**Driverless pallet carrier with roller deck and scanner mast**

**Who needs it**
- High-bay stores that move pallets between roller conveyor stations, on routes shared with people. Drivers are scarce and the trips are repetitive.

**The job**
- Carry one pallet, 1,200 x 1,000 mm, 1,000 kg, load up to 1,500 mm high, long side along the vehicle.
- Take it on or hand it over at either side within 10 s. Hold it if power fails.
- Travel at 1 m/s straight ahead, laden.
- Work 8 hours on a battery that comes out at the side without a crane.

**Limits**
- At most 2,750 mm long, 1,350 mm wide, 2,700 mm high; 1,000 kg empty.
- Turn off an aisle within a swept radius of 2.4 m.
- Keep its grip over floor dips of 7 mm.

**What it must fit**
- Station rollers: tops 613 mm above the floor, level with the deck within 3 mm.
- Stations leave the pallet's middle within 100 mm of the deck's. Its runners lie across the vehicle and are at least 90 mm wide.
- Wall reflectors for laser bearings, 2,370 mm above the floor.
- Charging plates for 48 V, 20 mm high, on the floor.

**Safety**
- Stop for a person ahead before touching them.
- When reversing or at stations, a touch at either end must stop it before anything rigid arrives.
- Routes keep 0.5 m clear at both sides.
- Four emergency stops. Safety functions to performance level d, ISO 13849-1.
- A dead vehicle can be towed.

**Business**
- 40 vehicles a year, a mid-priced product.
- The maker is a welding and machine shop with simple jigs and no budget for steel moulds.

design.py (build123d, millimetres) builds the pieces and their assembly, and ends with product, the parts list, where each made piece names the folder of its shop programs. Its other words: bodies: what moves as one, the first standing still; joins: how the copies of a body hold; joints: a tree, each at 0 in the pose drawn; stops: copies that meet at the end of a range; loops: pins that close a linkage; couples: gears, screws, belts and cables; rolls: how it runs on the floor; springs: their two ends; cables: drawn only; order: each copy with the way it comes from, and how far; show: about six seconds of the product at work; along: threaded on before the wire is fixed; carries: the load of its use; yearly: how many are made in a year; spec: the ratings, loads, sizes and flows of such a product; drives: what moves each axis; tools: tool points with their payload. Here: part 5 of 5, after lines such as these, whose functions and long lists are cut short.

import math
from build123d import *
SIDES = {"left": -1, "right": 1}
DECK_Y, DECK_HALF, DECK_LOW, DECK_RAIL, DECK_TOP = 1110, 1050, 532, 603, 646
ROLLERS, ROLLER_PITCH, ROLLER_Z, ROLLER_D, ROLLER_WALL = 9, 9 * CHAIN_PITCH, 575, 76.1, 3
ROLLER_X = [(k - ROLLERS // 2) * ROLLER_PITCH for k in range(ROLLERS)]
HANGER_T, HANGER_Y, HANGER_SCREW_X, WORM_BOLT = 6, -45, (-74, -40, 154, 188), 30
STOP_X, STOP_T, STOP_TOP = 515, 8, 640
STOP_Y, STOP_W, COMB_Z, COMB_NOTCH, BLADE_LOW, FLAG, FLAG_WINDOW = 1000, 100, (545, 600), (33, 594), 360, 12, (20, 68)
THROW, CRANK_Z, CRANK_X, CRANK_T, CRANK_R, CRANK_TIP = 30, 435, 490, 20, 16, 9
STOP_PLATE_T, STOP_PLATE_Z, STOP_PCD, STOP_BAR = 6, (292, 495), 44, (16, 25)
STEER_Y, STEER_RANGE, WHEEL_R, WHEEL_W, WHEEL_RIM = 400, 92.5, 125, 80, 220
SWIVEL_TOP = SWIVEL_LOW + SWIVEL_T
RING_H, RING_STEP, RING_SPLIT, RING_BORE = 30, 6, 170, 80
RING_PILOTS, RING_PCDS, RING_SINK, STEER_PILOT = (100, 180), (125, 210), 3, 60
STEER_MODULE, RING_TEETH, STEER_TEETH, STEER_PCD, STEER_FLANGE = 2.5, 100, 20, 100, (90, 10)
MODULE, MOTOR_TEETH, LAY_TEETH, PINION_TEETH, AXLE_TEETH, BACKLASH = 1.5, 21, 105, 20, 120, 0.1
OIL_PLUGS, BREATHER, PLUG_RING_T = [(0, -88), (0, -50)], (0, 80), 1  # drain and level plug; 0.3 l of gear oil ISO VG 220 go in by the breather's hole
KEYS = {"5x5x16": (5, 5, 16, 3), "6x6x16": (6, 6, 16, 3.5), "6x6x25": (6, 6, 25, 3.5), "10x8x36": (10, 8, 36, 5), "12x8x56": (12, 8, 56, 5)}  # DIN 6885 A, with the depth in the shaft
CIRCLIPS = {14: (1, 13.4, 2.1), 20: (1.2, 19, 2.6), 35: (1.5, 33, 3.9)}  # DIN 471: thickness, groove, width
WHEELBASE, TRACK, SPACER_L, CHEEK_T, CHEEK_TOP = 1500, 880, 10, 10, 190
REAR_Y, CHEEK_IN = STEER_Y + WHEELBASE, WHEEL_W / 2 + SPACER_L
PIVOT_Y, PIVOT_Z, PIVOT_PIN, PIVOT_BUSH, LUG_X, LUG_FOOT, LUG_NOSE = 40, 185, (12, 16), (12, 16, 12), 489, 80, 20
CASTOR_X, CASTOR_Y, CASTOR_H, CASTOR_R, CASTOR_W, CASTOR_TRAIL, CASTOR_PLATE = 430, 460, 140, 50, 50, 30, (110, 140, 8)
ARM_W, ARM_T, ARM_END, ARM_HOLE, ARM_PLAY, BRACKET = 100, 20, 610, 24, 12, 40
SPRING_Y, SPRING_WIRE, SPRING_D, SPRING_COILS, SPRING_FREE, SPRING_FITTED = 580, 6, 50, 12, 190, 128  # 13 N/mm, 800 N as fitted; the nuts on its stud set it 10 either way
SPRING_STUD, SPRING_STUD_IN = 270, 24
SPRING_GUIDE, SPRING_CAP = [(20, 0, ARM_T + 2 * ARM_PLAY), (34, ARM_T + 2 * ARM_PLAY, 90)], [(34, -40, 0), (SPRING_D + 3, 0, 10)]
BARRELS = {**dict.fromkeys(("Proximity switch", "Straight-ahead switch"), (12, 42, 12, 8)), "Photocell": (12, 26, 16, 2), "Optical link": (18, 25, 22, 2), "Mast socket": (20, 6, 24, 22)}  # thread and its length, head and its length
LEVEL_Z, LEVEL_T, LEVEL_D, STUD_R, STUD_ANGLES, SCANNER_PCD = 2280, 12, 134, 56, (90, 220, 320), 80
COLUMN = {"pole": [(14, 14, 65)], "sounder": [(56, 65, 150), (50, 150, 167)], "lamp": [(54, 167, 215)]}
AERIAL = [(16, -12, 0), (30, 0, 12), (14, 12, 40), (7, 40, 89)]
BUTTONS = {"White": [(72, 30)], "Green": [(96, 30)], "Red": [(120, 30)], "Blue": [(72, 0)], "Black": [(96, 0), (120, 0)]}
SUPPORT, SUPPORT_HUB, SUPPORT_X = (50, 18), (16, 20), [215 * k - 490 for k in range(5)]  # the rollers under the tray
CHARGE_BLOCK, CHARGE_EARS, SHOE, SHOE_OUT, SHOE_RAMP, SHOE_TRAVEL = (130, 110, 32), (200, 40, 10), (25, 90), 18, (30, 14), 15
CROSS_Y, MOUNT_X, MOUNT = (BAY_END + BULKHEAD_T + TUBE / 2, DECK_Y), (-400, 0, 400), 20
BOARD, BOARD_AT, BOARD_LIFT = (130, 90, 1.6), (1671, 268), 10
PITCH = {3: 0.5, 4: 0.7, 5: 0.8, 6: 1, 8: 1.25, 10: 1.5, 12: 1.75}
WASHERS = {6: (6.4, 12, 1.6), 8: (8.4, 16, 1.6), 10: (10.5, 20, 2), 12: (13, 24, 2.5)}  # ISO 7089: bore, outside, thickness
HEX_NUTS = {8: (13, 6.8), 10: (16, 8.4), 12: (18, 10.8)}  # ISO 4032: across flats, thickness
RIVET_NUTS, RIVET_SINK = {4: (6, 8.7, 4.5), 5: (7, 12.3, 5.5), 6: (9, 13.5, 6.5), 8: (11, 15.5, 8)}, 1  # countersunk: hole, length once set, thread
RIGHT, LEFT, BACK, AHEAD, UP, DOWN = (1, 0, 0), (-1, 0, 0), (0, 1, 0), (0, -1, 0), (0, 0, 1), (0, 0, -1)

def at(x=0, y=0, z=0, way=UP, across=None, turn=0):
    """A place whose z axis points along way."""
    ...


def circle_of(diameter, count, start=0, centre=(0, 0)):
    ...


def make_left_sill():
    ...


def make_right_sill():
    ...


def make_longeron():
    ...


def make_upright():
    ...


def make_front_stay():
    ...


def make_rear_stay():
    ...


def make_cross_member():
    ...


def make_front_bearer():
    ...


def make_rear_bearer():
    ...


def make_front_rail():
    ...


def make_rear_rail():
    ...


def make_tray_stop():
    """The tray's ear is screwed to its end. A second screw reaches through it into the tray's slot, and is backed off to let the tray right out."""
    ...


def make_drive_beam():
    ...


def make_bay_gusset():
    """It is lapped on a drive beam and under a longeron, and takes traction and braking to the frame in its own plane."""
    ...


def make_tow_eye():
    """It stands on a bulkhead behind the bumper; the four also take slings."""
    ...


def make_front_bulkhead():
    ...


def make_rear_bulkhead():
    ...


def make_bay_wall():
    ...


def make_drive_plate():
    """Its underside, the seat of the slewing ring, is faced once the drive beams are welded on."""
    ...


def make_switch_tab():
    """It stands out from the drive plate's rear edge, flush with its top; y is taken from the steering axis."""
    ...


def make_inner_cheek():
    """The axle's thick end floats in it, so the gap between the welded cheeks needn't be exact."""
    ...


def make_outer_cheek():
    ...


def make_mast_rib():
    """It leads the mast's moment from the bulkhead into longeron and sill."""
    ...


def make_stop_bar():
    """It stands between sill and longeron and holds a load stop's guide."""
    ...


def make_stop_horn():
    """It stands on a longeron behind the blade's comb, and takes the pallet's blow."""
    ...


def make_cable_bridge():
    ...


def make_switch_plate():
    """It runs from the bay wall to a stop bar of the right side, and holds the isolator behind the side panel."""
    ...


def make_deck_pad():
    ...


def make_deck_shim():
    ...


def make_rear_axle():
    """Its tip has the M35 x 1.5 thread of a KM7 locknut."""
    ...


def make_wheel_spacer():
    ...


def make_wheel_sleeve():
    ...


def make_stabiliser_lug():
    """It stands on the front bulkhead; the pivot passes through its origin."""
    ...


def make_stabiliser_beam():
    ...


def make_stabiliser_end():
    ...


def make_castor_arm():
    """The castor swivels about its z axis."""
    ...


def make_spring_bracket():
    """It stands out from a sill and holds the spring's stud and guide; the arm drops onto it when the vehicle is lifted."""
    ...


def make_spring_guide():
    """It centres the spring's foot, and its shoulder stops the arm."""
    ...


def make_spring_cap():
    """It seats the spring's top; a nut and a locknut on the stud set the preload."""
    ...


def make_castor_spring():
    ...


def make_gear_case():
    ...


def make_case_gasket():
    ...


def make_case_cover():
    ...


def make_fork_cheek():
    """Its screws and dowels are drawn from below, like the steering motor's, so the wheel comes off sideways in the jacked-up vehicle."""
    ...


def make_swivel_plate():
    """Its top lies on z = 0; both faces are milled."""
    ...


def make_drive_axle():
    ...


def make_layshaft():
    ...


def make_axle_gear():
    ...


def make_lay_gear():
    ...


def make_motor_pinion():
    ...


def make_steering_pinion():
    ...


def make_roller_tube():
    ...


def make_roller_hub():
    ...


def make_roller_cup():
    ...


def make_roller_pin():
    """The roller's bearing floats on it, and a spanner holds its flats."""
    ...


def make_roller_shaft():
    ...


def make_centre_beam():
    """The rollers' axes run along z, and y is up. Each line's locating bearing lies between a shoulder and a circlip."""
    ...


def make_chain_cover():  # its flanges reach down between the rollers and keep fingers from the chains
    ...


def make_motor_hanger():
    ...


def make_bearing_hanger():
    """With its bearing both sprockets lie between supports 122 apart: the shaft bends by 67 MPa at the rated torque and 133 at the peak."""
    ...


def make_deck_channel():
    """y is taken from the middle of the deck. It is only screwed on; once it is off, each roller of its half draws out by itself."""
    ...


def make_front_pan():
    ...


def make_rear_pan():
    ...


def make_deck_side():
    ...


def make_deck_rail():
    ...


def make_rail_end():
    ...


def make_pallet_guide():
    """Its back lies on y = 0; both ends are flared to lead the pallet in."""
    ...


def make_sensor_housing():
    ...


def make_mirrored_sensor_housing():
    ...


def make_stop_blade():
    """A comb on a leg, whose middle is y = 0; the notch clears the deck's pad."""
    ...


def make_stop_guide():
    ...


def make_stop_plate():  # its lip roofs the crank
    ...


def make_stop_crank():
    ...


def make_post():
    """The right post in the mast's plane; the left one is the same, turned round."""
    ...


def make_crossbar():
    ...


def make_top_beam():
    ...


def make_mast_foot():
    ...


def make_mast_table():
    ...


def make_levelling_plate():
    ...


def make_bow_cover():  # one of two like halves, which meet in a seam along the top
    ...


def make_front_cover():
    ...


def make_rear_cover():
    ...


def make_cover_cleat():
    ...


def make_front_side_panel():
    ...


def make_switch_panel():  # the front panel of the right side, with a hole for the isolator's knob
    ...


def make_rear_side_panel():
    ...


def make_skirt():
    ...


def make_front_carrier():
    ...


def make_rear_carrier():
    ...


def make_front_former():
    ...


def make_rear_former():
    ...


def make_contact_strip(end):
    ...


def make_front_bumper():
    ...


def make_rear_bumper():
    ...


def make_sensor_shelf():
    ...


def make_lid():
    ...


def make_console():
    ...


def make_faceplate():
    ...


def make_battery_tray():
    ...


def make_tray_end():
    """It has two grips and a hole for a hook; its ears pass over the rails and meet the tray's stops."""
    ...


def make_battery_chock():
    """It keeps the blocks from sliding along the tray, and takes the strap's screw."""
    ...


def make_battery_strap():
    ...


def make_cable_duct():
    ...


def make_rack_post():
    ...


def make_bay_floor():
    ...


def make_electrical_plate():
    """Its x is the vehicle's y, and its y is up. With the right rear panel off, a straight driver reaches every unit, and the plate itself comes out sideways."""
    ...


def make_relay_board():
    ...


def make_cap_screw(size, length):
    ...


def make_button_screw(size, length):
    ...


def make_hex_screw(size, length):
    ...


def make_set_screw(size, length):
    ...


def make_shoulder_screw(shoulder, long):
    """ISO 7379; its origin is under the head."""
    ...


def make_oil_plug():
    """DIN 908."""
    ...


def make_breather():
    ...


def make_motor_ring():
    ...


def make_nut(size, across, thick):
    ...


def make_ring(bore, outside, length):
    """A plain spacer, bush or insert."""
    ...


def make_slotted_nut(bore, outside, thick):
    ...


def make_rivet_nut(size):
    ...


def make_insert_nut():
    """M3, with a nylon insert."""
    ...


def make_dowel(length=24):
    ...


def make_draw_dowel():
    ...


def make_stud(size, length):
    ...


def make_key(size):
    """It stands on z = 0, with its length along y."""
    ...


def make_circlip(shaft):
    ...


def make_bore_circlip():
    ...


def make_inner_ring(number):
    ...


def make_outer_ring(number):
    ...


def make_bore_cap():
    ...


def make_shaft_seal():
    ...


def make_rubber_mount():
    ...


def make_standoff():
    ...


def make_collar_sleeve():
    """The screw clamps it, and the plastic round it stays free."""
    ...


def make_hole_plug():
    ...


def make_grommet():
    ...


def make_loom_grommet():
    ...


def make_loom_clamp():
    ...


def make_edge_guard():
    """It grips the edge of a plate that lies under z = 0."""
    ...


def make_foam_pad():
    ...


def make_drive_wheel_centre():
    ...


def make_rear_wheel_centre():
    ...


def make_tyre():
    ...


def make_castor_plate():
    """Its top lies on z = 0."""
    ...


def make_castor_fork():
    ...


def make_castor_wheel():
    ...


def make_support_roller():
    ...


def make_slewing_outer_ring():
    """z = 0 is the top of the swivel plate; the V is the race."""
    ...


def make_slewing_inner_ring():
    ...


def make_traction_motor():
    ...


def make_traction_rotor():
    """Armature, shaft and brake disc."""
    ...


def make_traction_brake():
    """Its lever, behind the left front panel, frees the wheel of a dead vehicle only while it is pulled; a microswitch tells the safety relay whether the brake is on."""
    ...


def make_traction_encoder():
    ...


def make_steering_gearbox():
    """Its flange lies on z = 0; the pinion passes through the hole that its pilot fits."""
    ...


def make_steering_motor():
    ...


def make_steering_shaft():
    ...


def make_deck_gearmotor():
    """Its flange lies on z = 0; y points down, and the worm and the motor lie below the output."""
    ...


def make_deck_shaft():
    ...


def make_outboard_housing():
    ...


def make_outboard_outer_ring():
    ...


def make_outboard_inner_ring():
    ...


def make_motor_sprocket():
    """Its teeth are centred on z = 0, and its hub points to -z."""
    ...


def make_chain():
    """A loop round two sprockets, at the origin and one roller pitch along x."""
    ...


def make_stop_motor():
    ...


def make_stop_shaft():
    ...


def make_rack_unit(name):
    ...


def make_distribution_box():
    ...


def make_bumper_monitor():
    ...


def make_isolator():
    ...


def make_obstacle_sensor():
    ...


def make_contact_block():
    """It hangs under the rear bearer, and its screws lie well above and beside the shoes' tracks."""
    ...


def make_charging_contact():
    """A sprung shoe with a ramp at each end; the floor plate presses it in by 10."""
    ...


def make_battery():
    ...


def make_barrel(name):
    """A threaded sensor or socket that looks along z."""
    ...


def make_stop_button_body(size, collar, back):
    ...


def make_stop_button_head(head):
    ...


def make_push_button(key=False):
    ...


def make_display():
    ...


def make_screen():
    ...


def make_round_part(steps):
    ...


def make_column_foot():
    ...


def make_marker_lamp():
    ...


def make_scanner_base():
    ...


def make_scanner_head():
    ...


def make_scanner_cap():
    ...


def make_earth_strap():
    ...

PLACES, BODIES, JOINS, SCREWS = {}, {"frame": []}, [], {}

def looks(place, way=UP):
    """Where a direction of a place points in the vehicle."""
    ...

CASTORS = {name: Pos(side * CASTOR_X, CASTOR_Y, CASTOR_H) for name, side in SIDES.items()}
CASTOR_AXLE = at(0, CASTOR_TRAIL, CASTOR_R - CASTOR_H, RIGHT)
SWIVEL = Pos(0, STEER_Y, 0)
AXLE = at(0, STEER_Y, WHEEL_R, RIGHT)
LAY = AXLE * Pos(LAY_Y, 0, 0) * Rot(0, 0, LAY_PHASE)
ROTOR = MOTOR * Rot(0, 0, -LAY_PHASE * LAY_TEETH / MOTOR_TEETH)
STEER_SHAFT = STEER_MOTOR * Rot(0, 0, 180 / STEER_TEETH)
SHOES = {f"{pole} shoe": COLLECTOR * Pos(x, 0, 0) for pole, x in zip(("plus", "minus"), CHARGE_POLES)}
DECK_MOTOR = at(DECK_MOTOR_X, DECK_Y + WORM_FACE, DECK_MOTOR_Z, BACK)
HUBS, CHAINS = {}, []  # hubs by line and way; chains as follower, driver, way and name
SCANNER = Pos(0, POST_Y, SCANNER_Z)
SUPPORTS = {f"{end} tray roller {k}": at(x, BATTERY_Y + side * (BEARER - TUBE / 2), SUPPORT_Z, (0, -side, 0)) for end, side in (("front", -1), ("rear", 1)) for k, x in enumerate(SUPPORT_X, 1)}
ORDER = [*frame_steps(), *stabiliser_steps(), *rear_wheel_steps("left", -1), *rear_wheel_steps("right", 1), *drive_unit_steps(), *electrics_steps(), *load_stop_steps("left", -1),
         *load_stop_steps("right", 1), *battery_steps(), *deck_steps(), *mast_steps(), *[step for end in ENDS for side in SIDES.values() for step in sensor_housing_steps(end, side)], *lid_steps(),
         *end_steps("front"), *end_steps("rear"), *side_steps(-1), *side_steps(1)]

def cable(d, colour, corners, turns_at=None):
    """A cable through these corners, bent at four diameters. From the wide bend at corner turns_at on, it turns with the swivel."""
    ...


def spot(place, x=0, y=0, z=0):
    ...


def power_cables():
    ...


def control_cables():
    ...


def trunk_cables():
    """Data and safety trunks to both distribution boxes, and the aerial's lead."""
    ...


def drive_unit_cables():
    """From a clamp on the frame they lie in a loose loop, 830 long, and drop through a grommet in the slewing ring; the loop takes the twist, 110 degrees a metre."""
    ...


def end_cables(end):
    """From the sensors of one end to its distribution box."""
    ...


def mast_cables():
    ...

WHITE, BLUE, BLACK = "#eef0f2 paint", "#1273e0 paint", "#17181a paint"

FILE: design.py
MADE = {  # by material and finish
    ("mild steel S235", "#2b2d30 paint"): ["Left sill", "Right sill", "Cross member", "Front bearer", "Rear bearer", "Front rail", "Rear rail", "Bay wall", "Upright", "Longeron", "Front bulkhead", "Rear bulkhead",
                                           "Drive beam", "Drive plate", "Inner cheek", "Outer cheek", "Mast rib", "Stop bar", "Cable bridge", "Switch plate", "Deck pad", "Front stay", "Rear stay",
                                           "Bay gusset", "Tow eye", "Tray stop", "Stabiliser lug", "Spring bracket", "Stabiliser beam", "Stabiliser end",
                                           "Battery tray", "Tray end", "Battery chock", "Battery strap", "Stop plate", "Sensor shelf", "Switch tab", "Rack post"],
    ("structural steel S355", "#2b2d30 paint"): ["Castor arm", "Stop horn"],
    ("mild steel S235", WHITE): ["Deck channel", "Deck side", "Deck rail", "Rail end", "Post", "Crossbar", "Top beam", "Mast table", "Mast foot"],
    ("steel DC01", WHITE): ["Front side panel", "Switch panel", "Rear side panel", "Lid", "Chain cover"],
    ("mild steel S235", "zinc steel"): ["Deck shim", "Wheel sleeve", "Wheel spacer", "Cover cleat", "Front carrier", "Rear carrier", "Centre beam", "Spring guide", "Spring cap"],
    ("spring steel", "blackened steel"): ["Castor spring"],
    ("galvanised steel DX51D", "zinc steel"): ["Electrical plate", "Bay floor"],
    ("structural steel S355", "#4d5256 paint"): ["Roller tube", "Roller hub", "Roller cup"],
    ("structural steel S355", "#8a8f94 paint"): ["Swivel plate", "Fork cheek", "Motor hanger", "Bearing hanger"],
    ("steel C45", "blackened steel"): ["Roller pin", "Roller shaft", "Stop crank"],
    ("wear steel 450 HB", "blackened steel"): ["Stop blade"],
    ("alloy steel 42CrMo4", "blackened steel"): ["Rear axle", "Drive axle"],
    ("case-hardening steel 16MnCr5", "steel"): ["Layshaft", "Axle gear", "Lay gear", "Motor pinion", "Steering pinion"],
    ("aluminium 6061-T6", "aluminium"): ["Gear case", "Case cover", "Levelling plate", "Faceplate"],
    ("aluminium 6061-T6", WHITE): ["Sensor housing", "Mirrored sensor housing"],
    ("aluminium 5052-H32", "#2b2d30 paint"): ["Front pan", "Rear pan"],
    ("aluminium 6063-T6", "aluminium"): ["Cable duct"],
    ("phosphor bronze", "bronze"): ["Stop guide"],
    ("acetal (POM)", "white plastic"): ["Pallet guide"],
    ("ABS", BLUE): ["Front cover", "Rear cover", "Bow cover"],
    ("PA12", BLUE): ["Console"],
    ("foam", "black rubber"): ["Front bumper", "Rear bumper", "Front former", "Rear former"],
    ("rubber NBR", "black rubber"): ["Skirt", "Case gasket"],
    ("FR4", "green plastic"): ["Relay board"]}
STANDARD = {"Dowel": "ISO2338 8x24", **{f"Nut M{size}": f"ISO4032 M{size}" for size in HEX_NUTS}, "Switch nut": "ISO4035 M12x1", "Levelling stud": "ROD M8x65", "Insert M4": "INSERT M4x6", "Insert nut": "ISO10511 M3",
            "Spring stud": f"ROD M12x{SPRING_STUD}", "Motor O-ring": "ORING 105x2.5", **{f"Washer M{size}": f"ISO7089 M{size}" for size in WASHERS},
            **{name: f"{dict(Cap='ISO4762', Button='ISO7380', Hex='ISO4017', Set='ISO4026')[kind]} M{size}x{length}" for name, (kind, size, length) in SCREWS.items()}}
BRIGHT = ("Button screw M6x16", "Cap screw M8x20")  # the heads on the side panels and in the bumpers' wings


def thread(size, start, end, male=False, pitch=None):
    return {"male": male, "d": size, "pitch": pitch or PITCH[size], "from": list(start), "to": list(end)}


def tapped(size, points, z0, z1):
    return [thread(size, (x, y, z0), (x, y, z1)) for x, y in points]


def axial(size, z0, z1, male=True, pitch=None):
    return [thread(size, (0, 0, z0), (0, 0, z1), male, pitch)]


def bought(name, finish, grams, threads=None, material=None):
    return {"bought": name, "finish": finish, "grams": grams, **({"threads": threads} if threads else {}), **({"material": material} if material else {})}


def unit(name, **parts):
    """The pieces of one bought unit, each with its finish, grams and threads."""
    return {part.replace("_", " "): bought(name, *facts) for part, facts in parts.items()}


def barrel(piece, name, finish, grams):
    size, behind, _, _ = BARRELS[piece]
    return {piece: bought(name, finish, grams, axial(size, -behind, 0, pitch=1))}


BOUGHT = {
    **{f"Bearing {number} {ring} ring": bought(f"ball bearing {number}-2RS C3", "steel", mass) for number, masses in ((6204, (75, 30)), (6207, (205, 85))) for ring, mass in zip(("outer", "inner"), masses)},
    **{f"Key {size}": bought(f"parallel key DIN 6885 A {size}", "steel", round(0.0075 * math.prod(KEYS[size][:3]))) for size in KEYS},
    **{f"Circlip {shaft}": {**bought(f"shaft circlip DIN 471 {shaft} x {CIRCLIPS[shaft][0]}", "blackened steel", round(shaft**2 / 300, 1), material="spring steel"), "flexible": True} for shaft in CIRCLIPS},
    "Bore circlip 47": {**bought("bore circlip DIN 472 47 x 1.75", "blackened steel", 7, material="spring steel"), "flexible": True},
    **{f"Spacer {length}": bought(f"spacer sleeve 4.3 x 8 x {length}", "white plastic", 1, material="PA6") for length in (5, 20)},
    **{f"Panel nut M{size}": bought(f"panel nut M{size}x1", "black plastic", 2, axial(size, 0, 3, False, 1)) for size in (16, 22)},
    **{f"{colour} button": bought(f"push button 16 mm {colour.lower()} 24 V 3 A", f"{colour.lower()} plastic", 10, axial(16, -10, 0, pitch=1)) for colour in BUTTONS},
    **{f"Rivet nut M{size}": bought(f"blind rivet nut M{size}, countersunk head, steel", "zinc steel", round(hole**2 * length / 340, 1), axial(size, thread - length, -length, False)) for size, (hole, length, thread) in RIVET_NUTS.items()},
    "Key switch": bought("key switch 16 mm 24 V 3 A", "chrome", 25, axial(16, -10, 0, pitch=1)),
    "Locknut": bought("locknut KM7 M35x1.5", "steel", 70, axial(35, 0, 8, False, 1.5)),
    "Crank pin": bought("shoulder screw ISO 7379 10 x 10 M8", "blackened steel", 20, axial(8, -23, -10)),
    "Crank bush": bought("sintered bronze bush 10 x 16 x 10", "bronze", 9, material="sintered bronze"),
    "Pivot pin": bought("shoulder screw ISO 7379 12 x 16 M10", "blackened steel", 40, axial(10, -PIVOT_PIN[1] - 16, -PIVOT_PIN[1])),
    "Pivot bush": bought("sintered bronze bush 12 x 16 x 12", "bronze", 7, material="sintered bronze"),
    "Draw dowel": bought("dowel ISO 8735 8 x 40 with M5 draw thread", "steel", 14, axial(5, 0, 8, False)),
    "Oil plug": bought("screw plug DIN 908 M10x1", "zinc steel", 7, axial(10, -8, 0, pitch=1)),
    "Breather": bought("gearbox breather plug M10x1 with filter", "brass", 12, axial(10, -8, 0, pitch=1)),
    "Sealing ring": bought("sealing ring DIN 7603 10 x 14 x 1", "copper", 0.7, material="copper"),
    "Bore cap": bought("sealing cap 40 x 7, rubber-covered steel", "black rubber", 12, material="rubber NBR"),
    "Shaft seal": bought("rotary shaft seal 40 x 62 x 7, type A", "black rubber", 20, material="rubber NBR"),
    "Rubber mount": bought("rubber mount 20 x 20 M6 male-female", "black rubber", 18, axial(6, -18, 0) + axial(6, MOUNT - 8, MOUNT, False)),
    "Standoff": bought("hexagon standoff M3 x 10 male-female", "brass", 2, axial(3, -6, 0) + axial(3, BOARD_LIFT - 7, BOARD_LIFT, False)),
    "Collar sleeve": bought("collar sleeve 6.2 x 9 x 5, collar 12.5 x 1", "zinc steel", 2),
    "Hole plug": bought("hole plug 12 mm, flat head 15.5, panel 0.8 to 3.2", BLUE, 0.6, material="PA6"),
    "Grommet": bought("push-in rubber grommet for a 12 mm hole, bore 8, 3 mm panel", "black rubber", 1, material="rubber"),
    "Loom grommet": bought("slit cable grommet 80, seven ways", "black rubber", 85, material="rubber"),
    "Loom clamp": bought("split cable clamp, seven ways of 4 to 8", "black plastic", 55, material="PA6"),
    "Edge guard": bought("clip-on edge guard for 5 mm plate, 220 long", "black rubber", 17, material="rubber"),
    "Foam pad": bought("self-adhesive soft foam pad 60 x 50 x 6", "black rubber", 1, material="foam"),
    "Earthing strap": bought("antistatic strap 30 x 4", "black rubber", 20, material="rubber"),
    "Chain": bought("roller chain 08B-1, 30 links", "blackened steel", 260),
    "Motor sprocket": bought("sprocket 08B-1, 12 teeth, bore 20", "steel", 170, [thread(6, (-17.5, 0, -15), (-10, 0, -15))]),
    **unit("polyurethane wheel 250 x 80 for two 6207, 1100 kg", Rear_wheel_centre=("dark grey paint", 8600), Rear_tyre=("#b5651d rubber", 1050)),
    **unit("heavy-duty polyurethane drive wheel 250 x 80, 92 Shore A, bore 40, 1500 kg", Drive_wheel_centre=("dark grey paint", 8300), Drive_tyre=("#b5651d rubber", 1050)),
    **unit("heavy swivel castor 100 x 50, polyurethane on iron, 140 high, plate 140 x 110, 500 kg", Castor_plate=("zinc steel", 1150), Castor_fork=("zinc steel", 850), Castor_wheel=("#b5651d rubber", 1200)),
    **unit("support roller 50 x 18 on a ball bearing, bore 8, 150 kg", Tray_roller_hub=("steel", 25), Tray_roller=("zinc steel", 190)),
    **unit("sprung two-pole charging collector 48 V 60 A for a floor plate", Contact_block=("black plastic", 520), Charging_contact=("copper", 330)),

    **unit("slewing ring bearing 80 x 255, 100 teeth of module 2.5", Slewing_outer_ring=("steel", 5400, tapped(10, circle_of(RING_PCDS[1], 8, 22.5), RING_STEP + RING_H, RING_STEP + RING_H - 22)), Slewing_inner_ring=("steel", 4100)),
    **unit("DC motor 48 V 1500 W 2300 rpm with shaft seal, encoder and 24 V spring brake 8 N m with spring-return hand release and release microswitch", Traction_motor=("black paint", 8200), Traction_rotor=("steel", 4300), Traction_brake=("zinc steel", 1800), Traction_encoder=("black plastic", 200)),
    **unit("planetary gear motor 48 V 350 W 50:1 with absolute encoder", Steering_gearbox=("#b3261e paint", 2900), Steering_motor=("black paint", 3000), Steering_shaft=("steel", 280)),
    **unit("worm gear motor 48 V 370 W 30:1 with long output shaft", Deck_gearmotor=("#51708f paint", 9000, tapped(8, [(x, y) for x in (-WORM_BOLT, WORM_BOLT) for y in (-WORM_BOLT, WORM_BOLT)], 0, -16)), Deck_shaft=("steel", 490)),
    **unit("oval flanged bearing unit UCFL204, shaft 20, bolts 90 apart", Outboard_housing=("green paint", 300, None, "cast iron"),
           Outboard_outer_ring=("bright steel", 88, None, "bearing steel 100Cr6 with rubber seals"), Outboard_inner_ring=("bright steel", 72, None, "bearing steel 100Cr6")),
    **unit("planetary gear motor 24 V 60 W 30 rpm 10 N m", Stop_motor=("zinc steel", 1500, tapped(5, circle_of(STOP_PCD, 4, 45), 0, -10)), Stop_shaft=("steel", 35)),
    **unit("navigation laser scanner with its motor, 24 V 15 W", Scanner_base=(BLACK, 1500, tapped(6, circle_of(SCANNER_PCD, 3, 30), 0, 12)), Scanner_head=(BLACK, 900), Scanner_cap=("#c8231c plastic", 40)),
    **unit("emergency stop 16 mm 24 V 3 A", Post_stop_button=("yellow plastic", 20, axial(16, -12, 0, pitch=1)), Post_stop_head=("#d21f1a plastic", 8)),
    **unit("emergency stop 22 mm 24 V 6 A", Rear_stop_button=("yellow plastic", 45, axial(22, -12, 0, pitch=1)), Rear_stop_head=("#d21f1a plastic", 15)),
    **unit("operator display 24 V 6 W", Display=("#30343a plastic", 450), Screen=("#46535c plastic", 60)),
    **unit("signal column 24 V 4 W with sounder", Column_foot=("black plastic", 50, axial(16, -12, 0, pitch=1)), Column_pole=("aluminium", 20), Column_sounder=("black plastic", 180), Column_lamp=("#d21f1a plastic", 50)),
    **barrel("Proximity switch", "inductive proximity switch M12x1 24 V", "nickel", 25), **barrel("Photocell", "light barrier M12x1 24 V", "black plastic", 15),
    **barrel("Straight-ahead switch", "inductive safety switch M12x1 24 V, range 4 mm, PL d, two safe outputs", "nickel", 25),
    **barrel("Optical link", "optical data link M18x1 24 V", "black plastic", 25), **barrel("Mast socket", "circular socket M20x1 with keyed plug, 12 poles", "nickel", 45),
    "Aerial": bought("radio aerial with M16x1 stud", "black plastic", 60, axial(16, -12, 0, pitch=1)),
    "Marker lamp": bought("marker lamp 24 V 1 W", "#d9481e plastic", 25),
    "Battery": bought("sealed lead-acid battery 12 V 150 Ah with terminal covers", "#8c9094 plastic", 45000),
    "Obstacle sensor": bought("safety obstacle sensor 24 V 2 W, PL d, two safe outputs, field 1.2 m", "black plastic", 220),
    **{f"{end} contact strip": bought(f"safety contact strip 20 x 3, {long} long, with 8.2 kilohm end resistor and lead at its middle", "black rubber", 120, material="rubber") for end, long in (("Front", 1480), ("Rear", 1350))},
    "Bumper monitor": bought("closed-circuit monitor for two 8.2 kilohm contact strips, 24 V 2 W, PL d, two safe outputs", "yellow plastic", 90),
    "Distribution box": bought("sensor distribution box 24 V, 20 ports", "grey plastic", 480),
    "Traction drive": bought("motor drive 48 V 100 A with safe torque off", "aluminium", 2200),
    "Steering drive": bought("motor drive 48 V 25 A with safe torque off", "aluminium", 700),
    "Deck drive": bought("motor drive 48 V 25 A with safe torque off", "aluminium", 700),
    **dict.fromkeys(("Contactor", "Charge contactor"), bought("contactor 48 V 125 A, coil 24 V, with mirror contact", "black plastic", 480)),
    "Second contactor": bought("contactor 48 V 125 A, coil 24 V, with mirror contact and 47 ohm precharge resistor", "black plastic", 520),
    "Isolator": bought("battery isolator switch 48 V 125 A", "#c8231c plastic", 250),
    "Main fuse": bought("fuse 80 A 48 V in holder", "black plastic", 120),
    "Branch fuses": bought("fuse block 48 V with two fuses 20 A", "black plastic", 70),
    "Control fuse": bought("fuse 10 A 48 V in holder", "black plastic", 40),
    "Stop breaker": bought("electronic circuit breaker 24 V 3 A that limits at 5 A and trips after 2 s, with reset button", "grey plastic", 80),
    "Battery plug": bought("keyed battery connector 48 V 120 A", "#2a5caa plastic", 150),
    "Converter": bought("DC converter 48 V to 24 V 300 W, fused", "aluminium", 800),
    "Controller": bought("vehicle controller 24 V 20 W", "#c9cbc6 paint", 1600),
    "Radio": bought("radio modem 24 V 4 W", "#c9cbc6 paint", 220),
    "Safety relay": bought("two-channel safety relay 24 V 8 A with speed and direction monitor, and feedback of contactors and brake", "yellow plastic", 600)}


def copies(name, piece):
    return [place * piece for place in PLACES[name]]


def hinge(name, on_body, place, **more):
    """A joint that turns the body of its name about the z axis of a place."""
    return {"name": name, "type": "hinge", "on": on_body, "moves": name, "at": list(place.position), "axis": list(looks(place)), **more}


CRANKS = {name: at(side * STOP_X, STOP_Y, CRANK_Z, (side, 0, 0)) for name, side in SIDES.items()}
ARM_SWING = [math.degrees(math.atan(ARM_PLAY / (SPRING_Y - PIVOT_Y + reach / 2))) * way for way, reach in ((-1, BRACKET), (1, SPRING_GUIDE[1][0]))]
LINES = {"motor": "deck drive", **{line: f"roller {line + 1}" for line in range(ROLLERS)}}

if __name__ == "__main__":
    assembly = Compound(children=[
        *copies("Left sill", make_left_sill()),  # Left sill
        *copies("Right sill", make_right_sill()),  # Right sill
        *copies("Cross member", make_cross_member()),  # Cross member
        *copies("Front bearer", make_front_bearer()),  # Front bearer
        *copies("Rear bearer", make_rear_bearer()),  # Rear bearer
        *copies("Front rail", make_front_rail()),  # Front rail
        *copies("Rear rail", make_rear_rail()),  # Rear rail
        *copies("Bay wall", make_bay_wall()),  # Bay wall
        *copies("Upright", make_upright()),  # Upright
        *copies("Longeron", make_longeron()),  # Longeron
        *copies("Front bulkhead", make_front_bulkhead()),  # Front bulkhead
        *copies("Rear bulkhead", make_rear_bulkhead()),  # Rear bulkhead
        *copies("Drive beam", make_drive_beam()),  # Drive beam
        *copies("Drive plate", make_drive_plate()),  # Drive plate
        *copies("Inner cheek", make_inner_cheek()),  # Inner cheek
        *copies("Outer cheek", make_outer_cheek()),  # Outer cheek
        *copies("Mast rib", make_mast_rib()),  # Mast rib
        *copies("Stop bar", make_stop_bar()),  # Stop bar
        *copies("Cable bridge", make_cable_bridge()),  # Cable bridge
        *copies("Switch plate", make_switch_plate()),  # Switch plate
        *copies("Deck pad", make_deck_pad()),  # Deck pad
        *copies("Front stay", make_front_stay()),  # Front stay
        *copies("Rear stay", make_rear_stay()),  # Rear stay
        *copies("Bay gusset", make_bay_gusset()),  # Bay gusset
        *copies("Tow eye", make_tow_eye()),  # Tow eye
        *copies("Tray stop", make_tray_stop()),  # Tray stop
        *copies("Stop horn", make_stop_horn()),  # Stop horn
        *copies("Stabiliser lug", make_stabiliser_lug()),  # Stabiliser lug
        *copies("Spring bracket", make_spring_bracket()),  # Spring bracket
        *copies("Rivet nut M6", make_rivet_nut(6)),  # Rivet nut M6
        *copies("Rivet nut M8", make_rivet_nut(8)),  # Rivet nut M8
        *copies("Rivet nut M5", make_rivet_nut(5)),  # Rivet nut M5
        *copies("Stabiliser beam", make_stabiliser_beam()),  # Stabiliser beam
        *copies("Stabiliser end", make_stabiliser_end()),  # Stabiliser end
        *copies("Castor arm", make_castor_arm()),  # Castor arm
        *copies("Castor plate", make_castor_plate()),  # Castor plate
        *copies("Castor fork", make_castor_fork()),  # Castor fork
        *copies("Castor wheel", make_castor_wheel()),  # Castor wheel
        *copies("Pivot bush", make_ring(*PIVOT_BUSH)),  # Pivot bush
        *copies("Pivot pin", make_shoulder_screw(*PIVOT_PIN)),  # Pivot pin
        *copies("Castor spring", make_castor_spring()),  # Castor spring
        *copies("Spring guide", make_spring_guide()),  # Spring guide
        *copies("Spring stud", make_stud(12, SPRING_STUD)),  # Spring stud
        *copies("Spring cap", make_spring_cap()),  # Spring cap
        *copies("Rear wheel centre", make_rear_wheel_centre()),  # Rear wheel centre
        *copies("Rear tyre", make_tyre()),  # Rear tyre
        *copies("Bearing 6207 outer ring", make_outer_ring(6207)),  # Bearing 6207 outer ring
        *copies("Bearing 6207 inner ring", make_inner_ring(6207)),  # Bearing 6207 inner ring
        *copies("Wheel sleeve", make_wheel_sleeve()),  # Wheel sleeve
        *copies("Wheel spacer", make_wheel_spacer()),  # Wheel spacer
        *copies("Rear axle", make_rear_axle()),  # Rear axle
        *copies("Locknut", make_slotted_nut(35, 52, 8)),  # Locknut
        *copies("Gear case", make_gear_case()),  # Gear case
        *copies("Shaft seal", make_shaft_seal()),  # Shaft seal
        *copies("Bore cap", make_bore_cap()),  # Bore cap
        *copies("Bearing 6204 outer ring", make_outer_ring(6204)),  # Bearing 6204 outer ring
        *copies("Bearing 6204 inner ring", make_inner_ring(6204)),  # Bearing 6204 inner ring
        *copies("Drive axle", make_drive_axle()),  # Drive axle
        *copies("Layshaft", make_layshaft()),  # Layshaft
        *copies("Traction motor", make_traction_motor()),  # Traction motor
        *copies("Traction brake", make_traction_brake()),  # Traction brake
        *copies("Traction encoder", make_traction_encoder()),  # Traction encoder
        *copies("Traction rotor", make_traction_rotor()),  # Traction rotor
        *copies("Key 5x5x16", make_key("5x5x16")),  # Key 5x5x16
        *copies("Motor pinion", make_motor_pinion()),  # Motor pinion
        *copies("Circlip 14", make_circlip(14)),  # Circlip 14
        *copies("Key 6x6x16", make_key("6x6x16")),  # Key 6x6x16
        *copies("Lay gear", make_lay_gear()),  # Lay gear
        *copies("Dowel", make_dowel()),  # Dowel
        *copies("Case cover", make_case_cover()),  # Case cover
        *copies("Key 10x8x36", make_key("10x8x36")),  # Key 10x8x36
        *copies("Axle gear", make_axle_gear()),  # Axle gear
        *copies("Circlip 35", make_circlip(35)),  # Circlip 35
        *copies("Case gasket", make_case_gasket()),  # Case gasket
        *copies("Motor O-ring", make_motor_ring()),  # Motor O-ring
        *copies("Sealing ring", make_ring(10.2, 14, PLUG_RING_T)),  # Sealing ring
        *copies("Oil plug", make_oil_plug()),  # Oil plug
        *copies("Breather", make_breather()),  # Breather
        *copies("Draw dowel", make_draw_dowel()),  # Draw dowel
        *copies("Drive wheel centre", make_drive_wheel_centre()),  # Drive wheel centre
        *copies("Drive tyre", make_tyre()),  # Drive tyre
        *copies("Fork cheek", make_fork_cheek()),  # Fork cheek
        *copies("Steering gearbox", make_steering_gearbox()),  # Steering gearbox
        *copies("Steering motor", make_steering_motor()),  # Steering motor
        *copies("Steering shaft", make_steering_shaft()),  # Steering shaft
        *copies("Loom grommet", make_loom_grommet()),  # Loom grommet
        *copies("Key 12x8x56", make_key("12x8x56")),  # Key 12x8x56
        *copies("Swivel plate", make_swivel_plate()),  # Swivel plate
        *copies("Key 6x6x25", make_key("6x6x25")),  # Key 6x6x25
        *copies("Slewing outer ring", make_slewing_outer_ring()),  # Slewing outer ring
        *copies("Slewing inner ring", make_slewing_inner_ring()),  # Slewing inner ring
        *copies("Steering pinion", make_steering_pinion()),  # Steering pinion
        *copies("Circlip 20", make_circlip(20)),  # Circlip 20
        *copies("Proximity switch", make_barrel("Proximity switch")),  # Proximity switch
        *copies("Straight-ahead switch", make_barrel("Straight-ahead switch")),  # Straight-ahead switch
        *copies("Switch nut", make_nut(12, 18, 6)),  # Switch nut
        *copies("Loom clamp", make_loom_clamp()),  # Loom clamp
        *copies("Switch tab", make_switch_tab()),  # Switch tab
        *copies("Rack post", make_rack_post()),  # Rack post
        *copies("Bay floor", make_bay_floor()),  # Bay floor
        *copies("Electrical plate", make_electrical_plate()),  # Electrical plate
        *copies("Traction drive", make_rack_unit("Traction drive")),  # Traction drive
        *copies("Steering drive", make_rack_unit("Steering drive")),  # Steering drive
        *copies("Deck drive", make_rack_unit("Deck drive")),  # Deck drive
        *copies("Contactor", make_rack_unit("Contactor")),  # Contactor
        *copies("Second contactor", make_rack_unit("Second contactor")),  # Second contactor
        *copies("Branch fuses", make_rack_unit("Branch fuses")),  # Branch fuses
        *copies("Control fuse", make_rack_unit("Control fuse")),  # Control fuse
        *copies("Stop breaker", make_rack_unit("Stop breaker")),  # Stop breaker
        *copies("Main fuse", make_rack_unit("Main fuse")),  # Main fuse
        *copies("Battery plug", make_rack_unit("Battery plug")),  # Battery plug
        *copies("Converter", make_rack_unit("Converter")),  # Converter
        *copies("Controller", make_rack_unit("Controller")),  # Controller
        *copies("Radio", make_rack_unit("Radio")),  # Radio
        *copies("Safety relay", make_rack_unit("Safety relay")),  # Safety relay
        *copies("Charge contactor", make_rack_unit("Charge contactor")),  # Charge contactor
        *copies("Standoff", make_standoff()),  # Standoff
        *copies("Relay board", make_relay_board()),  # Relay board
        *copies("Contact block", make_contact_block()),  # Contact block
        *copies("Charging contact", make_charging_contact()),  # Charging contact
        *copies("Washer M6", make_ring(*WASHERS[6])),  # Washer M6
        *copies("Washer M8", make_ring(*WASHERS[8])),  # Washer M8
        *copies("Washer M10", make_ring(*WASHERS[10])),  # Washer M10
        *copies("Washer M12", make_ring(*WASHERS[12])),  # Washer M12
        *copies("Rubber mount", make_rubber_mount()),  # Rubber mount
        *copies("Cable duct", make_cable_duct()),  # Cable duct
        *copies("Earthing strap", make_earth_strap()),  # Earthing strap
        *copies("Distribution box", make_distribution_box()),  # Distribution box
        *copies("Bumper monitor", make_bumper_monitor()),  # Bumper monitor
        *copies("Edge guard", make_edge_guard()),  # Edge guard
        *copies("Isolator", make_isolator()),  # Isolator
        *copies("Stop plate", make_stop_plate()),  # Stop plate
        *copies("Stop motor", make_stop_motor()),  # Stop motor
        *copies("Stop shaft", make_stop_shaft()),  # Stop shaft
        *copies("Stop crank", make_stop_crank()),  # Stop crank
        *copies("Stop guide", make_stop_guide()),  # Stop guide
        *copies("Stop blade", make_stop_blade()),  # Stop blade
        *copies("Crank bush", make_ring(10, 16, 10)),  # Crank bush
        *copies("Crank pin", make_shoulder_screw(10, 10)),  # Crank pin
        *copies("Battery tray", make_battery_tray()),  # Battery tray
        *copies("Tray end", make_tray_end()),  # Tray end
        *copies("Tray roller hub", make_ring(8.2, *SUPPORT_HUB)),  # Tray roller hub
        *copies("Tray roller", make_support_roller()),  # Tray roller
        *copies("Battery strap", make_battery_strap()),  # Battery strap
        *copies("Battery chock", make_battery_chock()),  # Battery chock
        *copies("Foam pad", make_foam_pad()),  # Foam pad
        *copies("Battery", make_battery()),  # Battery
        *copies("Centre beam", make_centre_beam()),  # Centre beam
        *copies("Roller shaft", make_roller_shaft()),  # Roller shaft
        *copies("Bore circlip 47", make_bore_circlip()),  # Bore circlip 47
        *copies("Roller tube", make_roller_tube()),  # Roller tube
        *copies("Roller hub", make_roller_hub()),  # Roller hub
        *copies("Roller cup", make_roller_cup()),  # Roller cup
        *copies("Roller pin", make_roller_pin()),  # Roller pin
        *copies("Deck channel", make_deck_channel()),  # Deck channel
        *copies("Deck side", make_deck_side()),  # Deck side
        *copies("Deck rail", make_deck_rail()),  # Deck rail
        *copies("Rail end", make_rail_end()),  # Rail end
        *copies("Photocell", make_barrel("Photocell")),  # Photocell
        *copies("Pallet guide", make_pallet_guide()),  # Pallet guide
        *copies("Collar sleeve", make_collar_sleeve()),  # Collar sleeve
        *copies("Front pan", make_front_pan()),  # Front pan
        *copies("Rear pan", make_rear_pan()),  # Rear pan
        *copies("Deck gearmotor", make_deck_gearmotor()),  # Deck gearmotor
        *copies("Deck shaft", make_deck_shaft()),  # Deck shaft
        *copies("Motor hanger", make_motor_hanger()),  # Motor hanger
        *copies("Bearing hanger", make_bearing_hanger()),  # Bearing hanger
        *copies("Outboard housing", make_outboard_housing()),  # Outboard housing
        *copies("Outboard outer ring", make_outboard_outer_ring()),  # Outboard outer ring
        *copies("Outboard inner ring", make_outboard_inner_ring()),  # Outboard inner ring
        *copies("Motor sprocket", make_motor_sprocket()),  # Motor sprocket
        *copies("Chain", make_chain()),  # Chain
        *copies("Deck shim", make_deck_shim()),  # Deck shim
        *copies("Chain cover", make_chain_cover()),  # Chain cover
        *copies("Post", make_post()),  # Post
        *copies("Crossbar", make_crossbar()),  # Crossbar
        *copies("Top beam", make_top_beam()),  # Top beam
        *copies("Mast table", make_mast_table()),  # Mast table
        *copies("Mast foot", make_mast_foot()),  # Mast foot
        *copies("Rivet nut M4", make_rivet_nut(4)),  # Rivet nut M4
        *copies("Post stop button", make_stop_button_body(16, 45, 22)),  # Post stop button
        *copies("Post stop head", make_stop_button_head(30)),  # Post stop head
        *copies("Mast socket", make_barrel("Mast socket")),  # Mast socket
        *copies("Marker lamp", make_marker_lamp()),  # Marker lamp
        *copies("Scanner base", make_scanner_base()),  # Scanner base
        *copies("Scanner head", make_scanner_head()),  # Scanner head
        *copies("Scanner cap", make_scanner_cap()),  # Scanner cap
        *copies("Levelling plate", make_levelling_plate()),  # Levelling plate
        *copies("Levelling stud", make_stud(8, 65)),  # Levelling stud
        *copies("Nut M8", make_nut(8, *HEX_NUTS[8])),  # Nut M8
        *copies("Nut M10", make_nut(10, *HEX_NUTS[10])),  # Nut M10
        *copies("Nut M12", make_nut(12, *HEX_NUTS[12])),  # Nut M12
        *copies("Spacer 20", make_ring(4.3, 8, 20)),  # Spacer 20
        *copies("Spacer 5", make_ring(4.3, 8, 5)),  # Spacer 5
        *copies("Bow cover", make_bow_cover()),  # Bow cover
        *copies("Grommet", make_grommet()),  # Grommet
        *copies("Hole plug", make_hole_plug()),  # Hole plug
        *copies("Mirrored sensor housing", make_mirrored_sensor_housing()),  # Mirrored sensor housing
        *copies("Optical link", make_barrel("Optical link")),  # Optical link
        *copies("Sensor housing", make_sensor_housing()),  # Sensor housing
        *copies("White button", make_push_button()),  # White button
        *copies("Green button", make_push_button()),  # Green button
        *copies("Red button", make_push_button()),  # Red button
        *copies("Blue button", make_push_button()),  # Blue button
        *copies("Black button", make_push_button()),  # Black button
        *copies("Key switch", make_push_button(key=True)),  # Key switch
        *copies("Faceplate", make_faceplate()),  # Faceplate
        *copies("Display", make_display()),  # Display
        *copies("Screen", make_screen()),  # Screen
        *copies("Insert nut", make_insert_nut()),  # Insert nut
        *copies("Panel nut M16", make_slotted_nut(16, 20, 3)),  # Panel nut M16
        *copies("Console", make_console()),  # Console
        *copies("Insert M4", make_ring(4, 5, -6)),  # Insert M4
        *copies("Column foot", make_column_foot()),  # Column foot
        *copies("Column pole", make_round_part(COLUMN["pole"])),  # Column pole
        *copies("Column sounder", make_round_part(COLUMN["sounder"])),  # Column sounder
        *copies("Column lamp", make_round_part(COLUMN["lamp"])),  # Column lamp
        *copies("Lid", make_lid()),  # Lid
        *copies("Aerial", make_round_part(AERIAL)),  # Aerial
        *copies("Sensor shelf", make_sensor_shelf()),  # Sensor shelf
        *copies("Obstacle sensor", make_obstacle_sensor()),  # Obstacle sensor
        *copies("Front carrier", make_front_carrier()),  # Front carrier
        *copies("Front former", make_front_former()),  # Front former
        *copies("Front contact strip", make_contact_strip("front")),  # Front contact strip
        *copies("Front bumper", make_front_bumper()),  # Front bumper
        *copies("Front cover", make_front_cover()),  # Front cover
        *copies("Cover cleat", make_cover_cleat()),  # Cover cleat
        *copies("Rear carrier", make_rear_carrier()),  # Rear carrier
        *copies("Rear former", make_rear_former()),  # Rear former
        *copies("Rear contact strip", make_contact_strip("rear")),  # Rear contact strip
        *copies("Rear bumper", make_rear_bumper()),  # Rear bumper
        *copies("Rear cover", make_rear_cover()),  # Rear cover
        *copies("Rear stop button", make_stop_button_body(22, 45, 36)),  # Rear stop button
        *copies("Rear stop head", make_stop_button_head(40)),  # Rear stop head
        *copies("Panel nut M22", make_slotted_nut(22, 28, 3)),  # Panel nut M22
        *copies("Front side panel", make_front_side_panel()),  # Front side panel
        *copies("Rear side panel", make_rear_side_panel()),  # Rear side panel
        *copies("Skirt", make_skirt()),  # Skirt
        *copies("Switch panel", make_switch_panel()),  # Switch panel
        *copies("Button screw M4x6", make_button_screw(4, 6)),  # Button screw M4x6
        *copies("Button screw M4x8", make_button_screw(4, 8)),  # Button screw M4x8
        *copies("Button screw M4x20", make_button_screw(4, 20)),  # Button screw M4x20
        *copies("Button screw M4x35", make_button_screw(4, 35)),  # Button screw M4x35
        *copies("Button screw M5x8", make_button_screw(5, 8)),  # Button screw M5x8
        *copies("Button screw M5x16", make_button_screw(5, 16)),  # Button screw M5x16
        *copies("Button screw M6x12", make_button_screw(6, 12)),  # Button screw M6x12
        *copies("Button screw M6x16", make_button_screw(6, 16)),  # Button screw M6x16
        *copies("Button screw M6x20", make_button_screw(6, 20)),  # Button screw M6x20
        *copies("Cap screw M3x6", make_cap_screw(3, 6)),  # Cap screw M3x6
        *copies("Cap screw M3x12", make_cap_screw(3, 12)),  # Cap screw M3x12
        *copies("Cap screw M4x16", make_cap_screw(4, 16)),  # Cap screw M4x16
        *copies("Cap screw M5x8", make_cap_screw(5, 8)),  # Cap screw M5x8
        *copies("Cap screw M5x10", make_cap_screw(5, 10)),  # Cap screw M5x10
        *copies("Cap screw M5x12", make_cap_screw(5, 12)),  # Cap screw M5x12
        *copies("Cap screw M5x16", make_cap_screw(5, 16)),  # Cap screw M5x16
        *copies("Cap screw M5x40", make_cap_screw(5, 40)),  # Cap screw M5x40
        *copies("Cap screw M5x55", make_cap_screw(5, 55)),  # Cap screw M5x55
        *copies("Cap screw M6x12", make_cap_screw(6, 12)),  # Cap screw M6x12
        *copies("Cap screw M6x20", make_cap_screw(6, 20)),  # Cap screw M6x20
        *copies("Cap screw M6x25", make_cap_screw(6, 25)),  # Cap screw M6x25
        *copies("Cap screw M6x30", make_cap_screw(6, 30)),  # Cap screw M6x30
        *copies("Cap screw M8x20", make_cap_screw(8, 20)),  # Cap screw M8x20
        *copies("Cap screw M8x25", make_cap_screw(8, 25)),  # Cap screw M8x25
        *copies("Cap screw M8x30", make_cap_screw(8, 30)),  # Cap screw M8x30
        *copies("Cap screw M8x40", make_cap_screw(8, 40)),  # Cap screw M8x40
        *copies("Cap screw M8x60", make_cap_screw(8, 60)),  # Cap screw M8x60
        *copies("Cap screw M10x20", make_cap_screw(10, 20)),  # Cap screw M10x20
        *copies("Cap screw M10x25", make_cap_screw(10, 25)),  # Cap screw M10x25
        *copies("Cap screw M10x30", make_cap_screw(10, 30)),  # Cap screw M10x30
        *copies("Cap screw M10x35", make_cap_screw(10, 35)),  # Cap screw M10x35
        *copies("Cap screw M10x45", make_cap_screw(10, 45)),  # Cap screw M10x45
        *copies("Cap screw M12x20", make_cap_screw(12, 20)),  # Cap screw M12x20
        *copies("Cap screw M12x35", make_cap_screw(12, 35)),  # Cap screw M12x35
        *copies("Cap screw M12x40", make_cap_screw(12, 40)),  # Cap screw M12x40
        *copies("Cap screw M12x50", make_cap_screw(12, 50)),  # Cap screw M12x50
        *copies("Hex screw M12x20", make_hex_screw(12, 20)),  # Hex screw M12x20
        *copies("Set screw M5x6", make_set_screw(5, 6)),  # Set screw M5x6
        *copies("Set screw M6x8", make_set_screw(6, 8)),  # Set screw M6x8
        *copies("Set screw M6x10", make_set_screw(6, 10)),  # Set screw M6x10
    ])

# Rails. 48 V, 150 Ah from four blocks: battery plug, 80 A fuse, isolator, and two contactors in series; the second closes a second later, once its resistor has charged the drives.
#   The charging collector joins behind the fuse through a contactor of its own, which the controller closes only at the charger.
#   Traction motor 37 A, 75 A peak: traction drive 100 A, two cores of 10 mm2 through the slewing ring; its encoder to the same drive, which passes it on to the safety relay.
#   The branch fuses hang on the traction drive's terminals by 2 x 10 mm2.
#   Steering motor 9 A, 20 A peak: 20 A fuse, steering drive 25 A, 2 x 2.5 mm2 through the slewing ring; its absolute encoder to the same drive.
#   Deck motor 10 A, 22 A peak: 20 A fuse, deck drive 25 A, 2 x 2.5 mm2. One line from drive to drive carries the controller's CAN and the safety relay's torque off.
# 24 V, 12.5 A from the converter, which is fed from the isolator through the 10 A control fuse: controller, radio, safety relay and relay board, 9.3 A at most.
#   The relay board's coils and contacts all hang on the safety relay's 8 A contact, behind a plug-in fuse of 7.5 A: 6.2 A at most.
#   Its seven plugs all differ in series or pin count, so that no two leads can be swapped.
#   Load stop motors 2.5 A, 5 A peak, run one at a time: reversing relays of the relay board, all fed through the stop breaker, which holds both together to 5 A and trips 2 s into a stall.
#   Their up and down switches go to the controller, which backs the pallet off before it drops a stop.
#   Brake 1 A: brake relay and plug-in 2 A fuse of the relay board, with a 33 V clamp so that it falls within 50 ms; its lead and its microswitch's go through the slewing ring.
#   When the safety relay's contact opens, a diode on the board carries the brake's current until the brake relay has dropped.
#   Scanner, marker lamps, signal column, console, light barriers, optical links and steering limit switches, 2 A in all: the distribution boxes, on the grey trunks.
#   Four stop buttons, two bumper monitors and three obstacle sensors: two channels on the yellow trunks to the safety relay.
#   A monitor keeps a current through the end resistor of each contact strip: a pressed strip, and a cut, crushed or unplugged lead, all open it.
#   The safety relay takes the torque off the drives, drops both contactors, the load stops' motors and the brake.
#   It resets only when both mirror contacts have closed and the brake's microswitch, on a yellow lead of its own, says that the brake is on.
#   It allows 1 m/s only forward, with the sensors' field clear and both channels of the straight-ahead switch on, which has its own yellow lead: laden, the vehicle then stops in 0.65 m, within 1.1 m of field.
#   With that switch off it allows 0.1 m/s, at which the outer corner runs at 0.14; backward and at stations 0.15 m/s.
#   From the first touch the laden vehicle then runs 36 mm: 10 to close a strip, 15 in 0.1 s of delay and 11 of braking.
#   The bumpers stand 43 to 81 ahead of the front cover, 49 to 64 behind the rear one and 51 behind its stop buttons. The sides have no such stroke: curves are laid out with 0.5 m clear.
CABLES = [cable(*run) for run in power_cables() + control_cables() + trunk_cables() + drive_unit_cables() + end_cables("front") + end_cables("rear") + mast_cables()]

product = {
    "name": "Laser-guided pallet carrier",
    "yearly": 40,
    "pieces": {**{name: {"folder": name.lower().replace(" ", "_"), "material": material, "finish": finish} for (material, finish), names in MADE.items() for name in names},
               **{name: {"bought": size, **({"finish": "zinc steel"} if name in BRIGHT else {})} for name, size in STANDARD.items()}, **BOUGHT},
    "bodies": BODIES,
    "joins": JOINS,  # all screws, studs, sensors and locknuts also go in with medium thread locker, which is not listed

    "joints": [
        {**hinge("steering", "frame", SWIVEL * Pos(0, 0, SWIVEL_TOP), range=[-STEER_RANGE, STEER_RANGE]), "moves": "swivel"},
        hinge("steering pinion", "swivel", STEER_SHAFT), hinge("drive wheel", "swivel", AXLE), hinge("layshaft", "swivel", LAY), hinge("motor rotor", "swivel", ROTOR),
        *[hinge(f"{name} wheel", "frame", at(side * TRACK / 2, REAR_Y, WHEEL_R, RIGHT)) for name, side in SIDES.items()],
        hinge("stabiliser", "frame", at(0, PIVOT_Y, PIVOT_Z, RIGHT), range=ARM_SWING),
        *[joint for name, place in CASTORS.items() for joint in (hinge(f"{name} castor", "stabiliser", place), hinge(f"{name} castor wheel", f"{name} castor", place * CASTOR_AXLE))],
        *[hinge(name, "frame", place) for name, place in SUPPORTS.items()],
        *[{**hinge(name, "frame", place, range=[0, SHOE_TRAVEL], holds_by="load"), "type": "slide"} for name, place in SHOES.items()],
        hinge("deck drive", "frame", DECK_MOTOR), *[hinge(LINES[line], "frame", at(x, DECK_Y, ROLLER_Z, BACK)) for line, x in enumerate(ROLLER_X)],
        *[hinge(f"{name} crank", "frame", place, range=[0, 180]) for name, place in CRANKS.items()],
        *[{**hinge(f"{name} blade", "frame", Pos(place.position), range=[-2 * THROW, 0]), "type": "slide"} for name, place in CRANKS.items()],
        hinge("laser head", "frame", SCANNER)],
    "stops": [*[{"joint": "stabiliser", "at": angle, "between": ["Castor arm-1", stop]} for angle, stop in zip(ARM_SWING, ("Spring bracket-1", "Spring guide-1"))],
              *[{"joint": name, "at": lift, "between": [f"Charging contact-{k}", "Contact block-1"]} for k, name in enumerate(SHOES, 1) for lift in (0, SHOE_TRAVEL)]],
    "springs": [{"copy": f"Castor spring-{k}", "from": ["stabiliser", [side * CASTOR_X, SPRING_Y, CASTOR_H + ARM_T]], "to": ["frame", [side * CASTOR_X, SPRING_Y, CASTOR_H + ARM_T + SPRING_FITTED]]}
                for k, side in enumerate(SIDES.values(), 1)],
    "loops": [{"between": [f"{name} blade", f"{name} crank"], "type": "slot", "at": list(spot(place, 0, 0, 0)[:2]) + [CRANK_Z + THROW], "axis": list(RIGHT), "along": list(BACK)} for name, place in CRANKS.items()],
    "couples": [
        {"follows": "steering pinion", "drive": "steering", "ratio": RING_TEETH / STEER_TEETH, "between": ["Steering pinion-1", "Slewing outer ring-1"]},
        {"follows": "layshaft", "drive": "drive wheel", "ratio": -AXLE_TEETH / PINION_TEETH, "between": ["Layshaft-1", "Axle gear-1"]},
        {"follows": "motor rotor", "drive": "layshaft", "ratio": -LAY_TEETH / MOTOR_TEETH, "between": ["Motor pinion-1", "Lay gear-1"]},
        *[{"follows": LINES[line], "drive": LINES[driver], "between": [HUBS[line, way], HUBS[driver, way]], "belt": chain} for line, driver, way, chain in CHAINS]],
    "drives": [
        {"joint": "drive wheel", "by": ["Traction motor-1", "Traction rotor-1"], "rated": 175, "peak": 350, "speed": 460, "brake": True},
        {"joint": "steering", "by": ["Steering gearbox-1", "Steering shaft-1"], "rated": 150, "peak": 300, "speed": 45},
        {"joint": "deck drive", "by": ["Deck gearmotor-1", "Deck shaft-1"], "rated": 45, "peak": 90, "speed": 300},
        *[{"joint": f"{name} crank", "by": [f"Stop motor-{k}", f"Stop shaft-{k}"], "rated": 10, "peak": 20, "speed": 180} for k, name in enumerate(SIDES, 1)],
        {"joint": "laser head", "by": ["Scanner base-1", "Scanner head-1"], "rated": 0.05, "peak": 0.1, "speed": 2880}],
    "rolls": {"along": list(AHEAD), "wheels": [["drive wheel", "Drive tyre-1"], ["left wheel", "Rear tyre-1"], ["right wheel", "Rear tyre-2"],
                                               ["left castor wheel", "Castor wheel-1"], ["right castor wheel", "Castor wheel-2"]], "driven_by": "drive wheel"},  # straight ahead only
    "tools": [{"on": "Centre beam-1", "at": [0, DECK_Y, ROLLER_Z + ROLLER_D / 2], "payload_kg": 1000}],  # the pallet lies on the rollers, which this beam and the two channels carry
    "carries": [{"on": [f"Roller tube-{k + 1}" for k in range(2 * ROLLERS)], "newtons": 9810}],
    "cables": CABLES,
    "order": ORDER,
    "show": [
        {"move": {"drive wheel": 360, "laser head": 720}, "seconds": 1.8, "steady": True},
        {"move": {"deck drive": 15, "laser head": 820}, "seconds": 0.3},
        {"move": {"left crank": 180, "laser head": 1150}, "seconds": 1},
        {"move": {"deck drive": -540, "laser head": 1800}, "seconds": 1.8, "steady": True},
        {"move": {"left crank": 0, "laser head": 2160}, "seconds": 1},
        {"move": {"right crank": 180, "steering": 60, "laser head": 2520}, "seconds": 1.4},
        {"move": {"right crank": 0, "steering": 0, "laser head": 2880}, "seconds": 1.4}],
    "spec": {"grams": 830000, "volts": 48, "watts": 2400, "run_hours": 8},
}
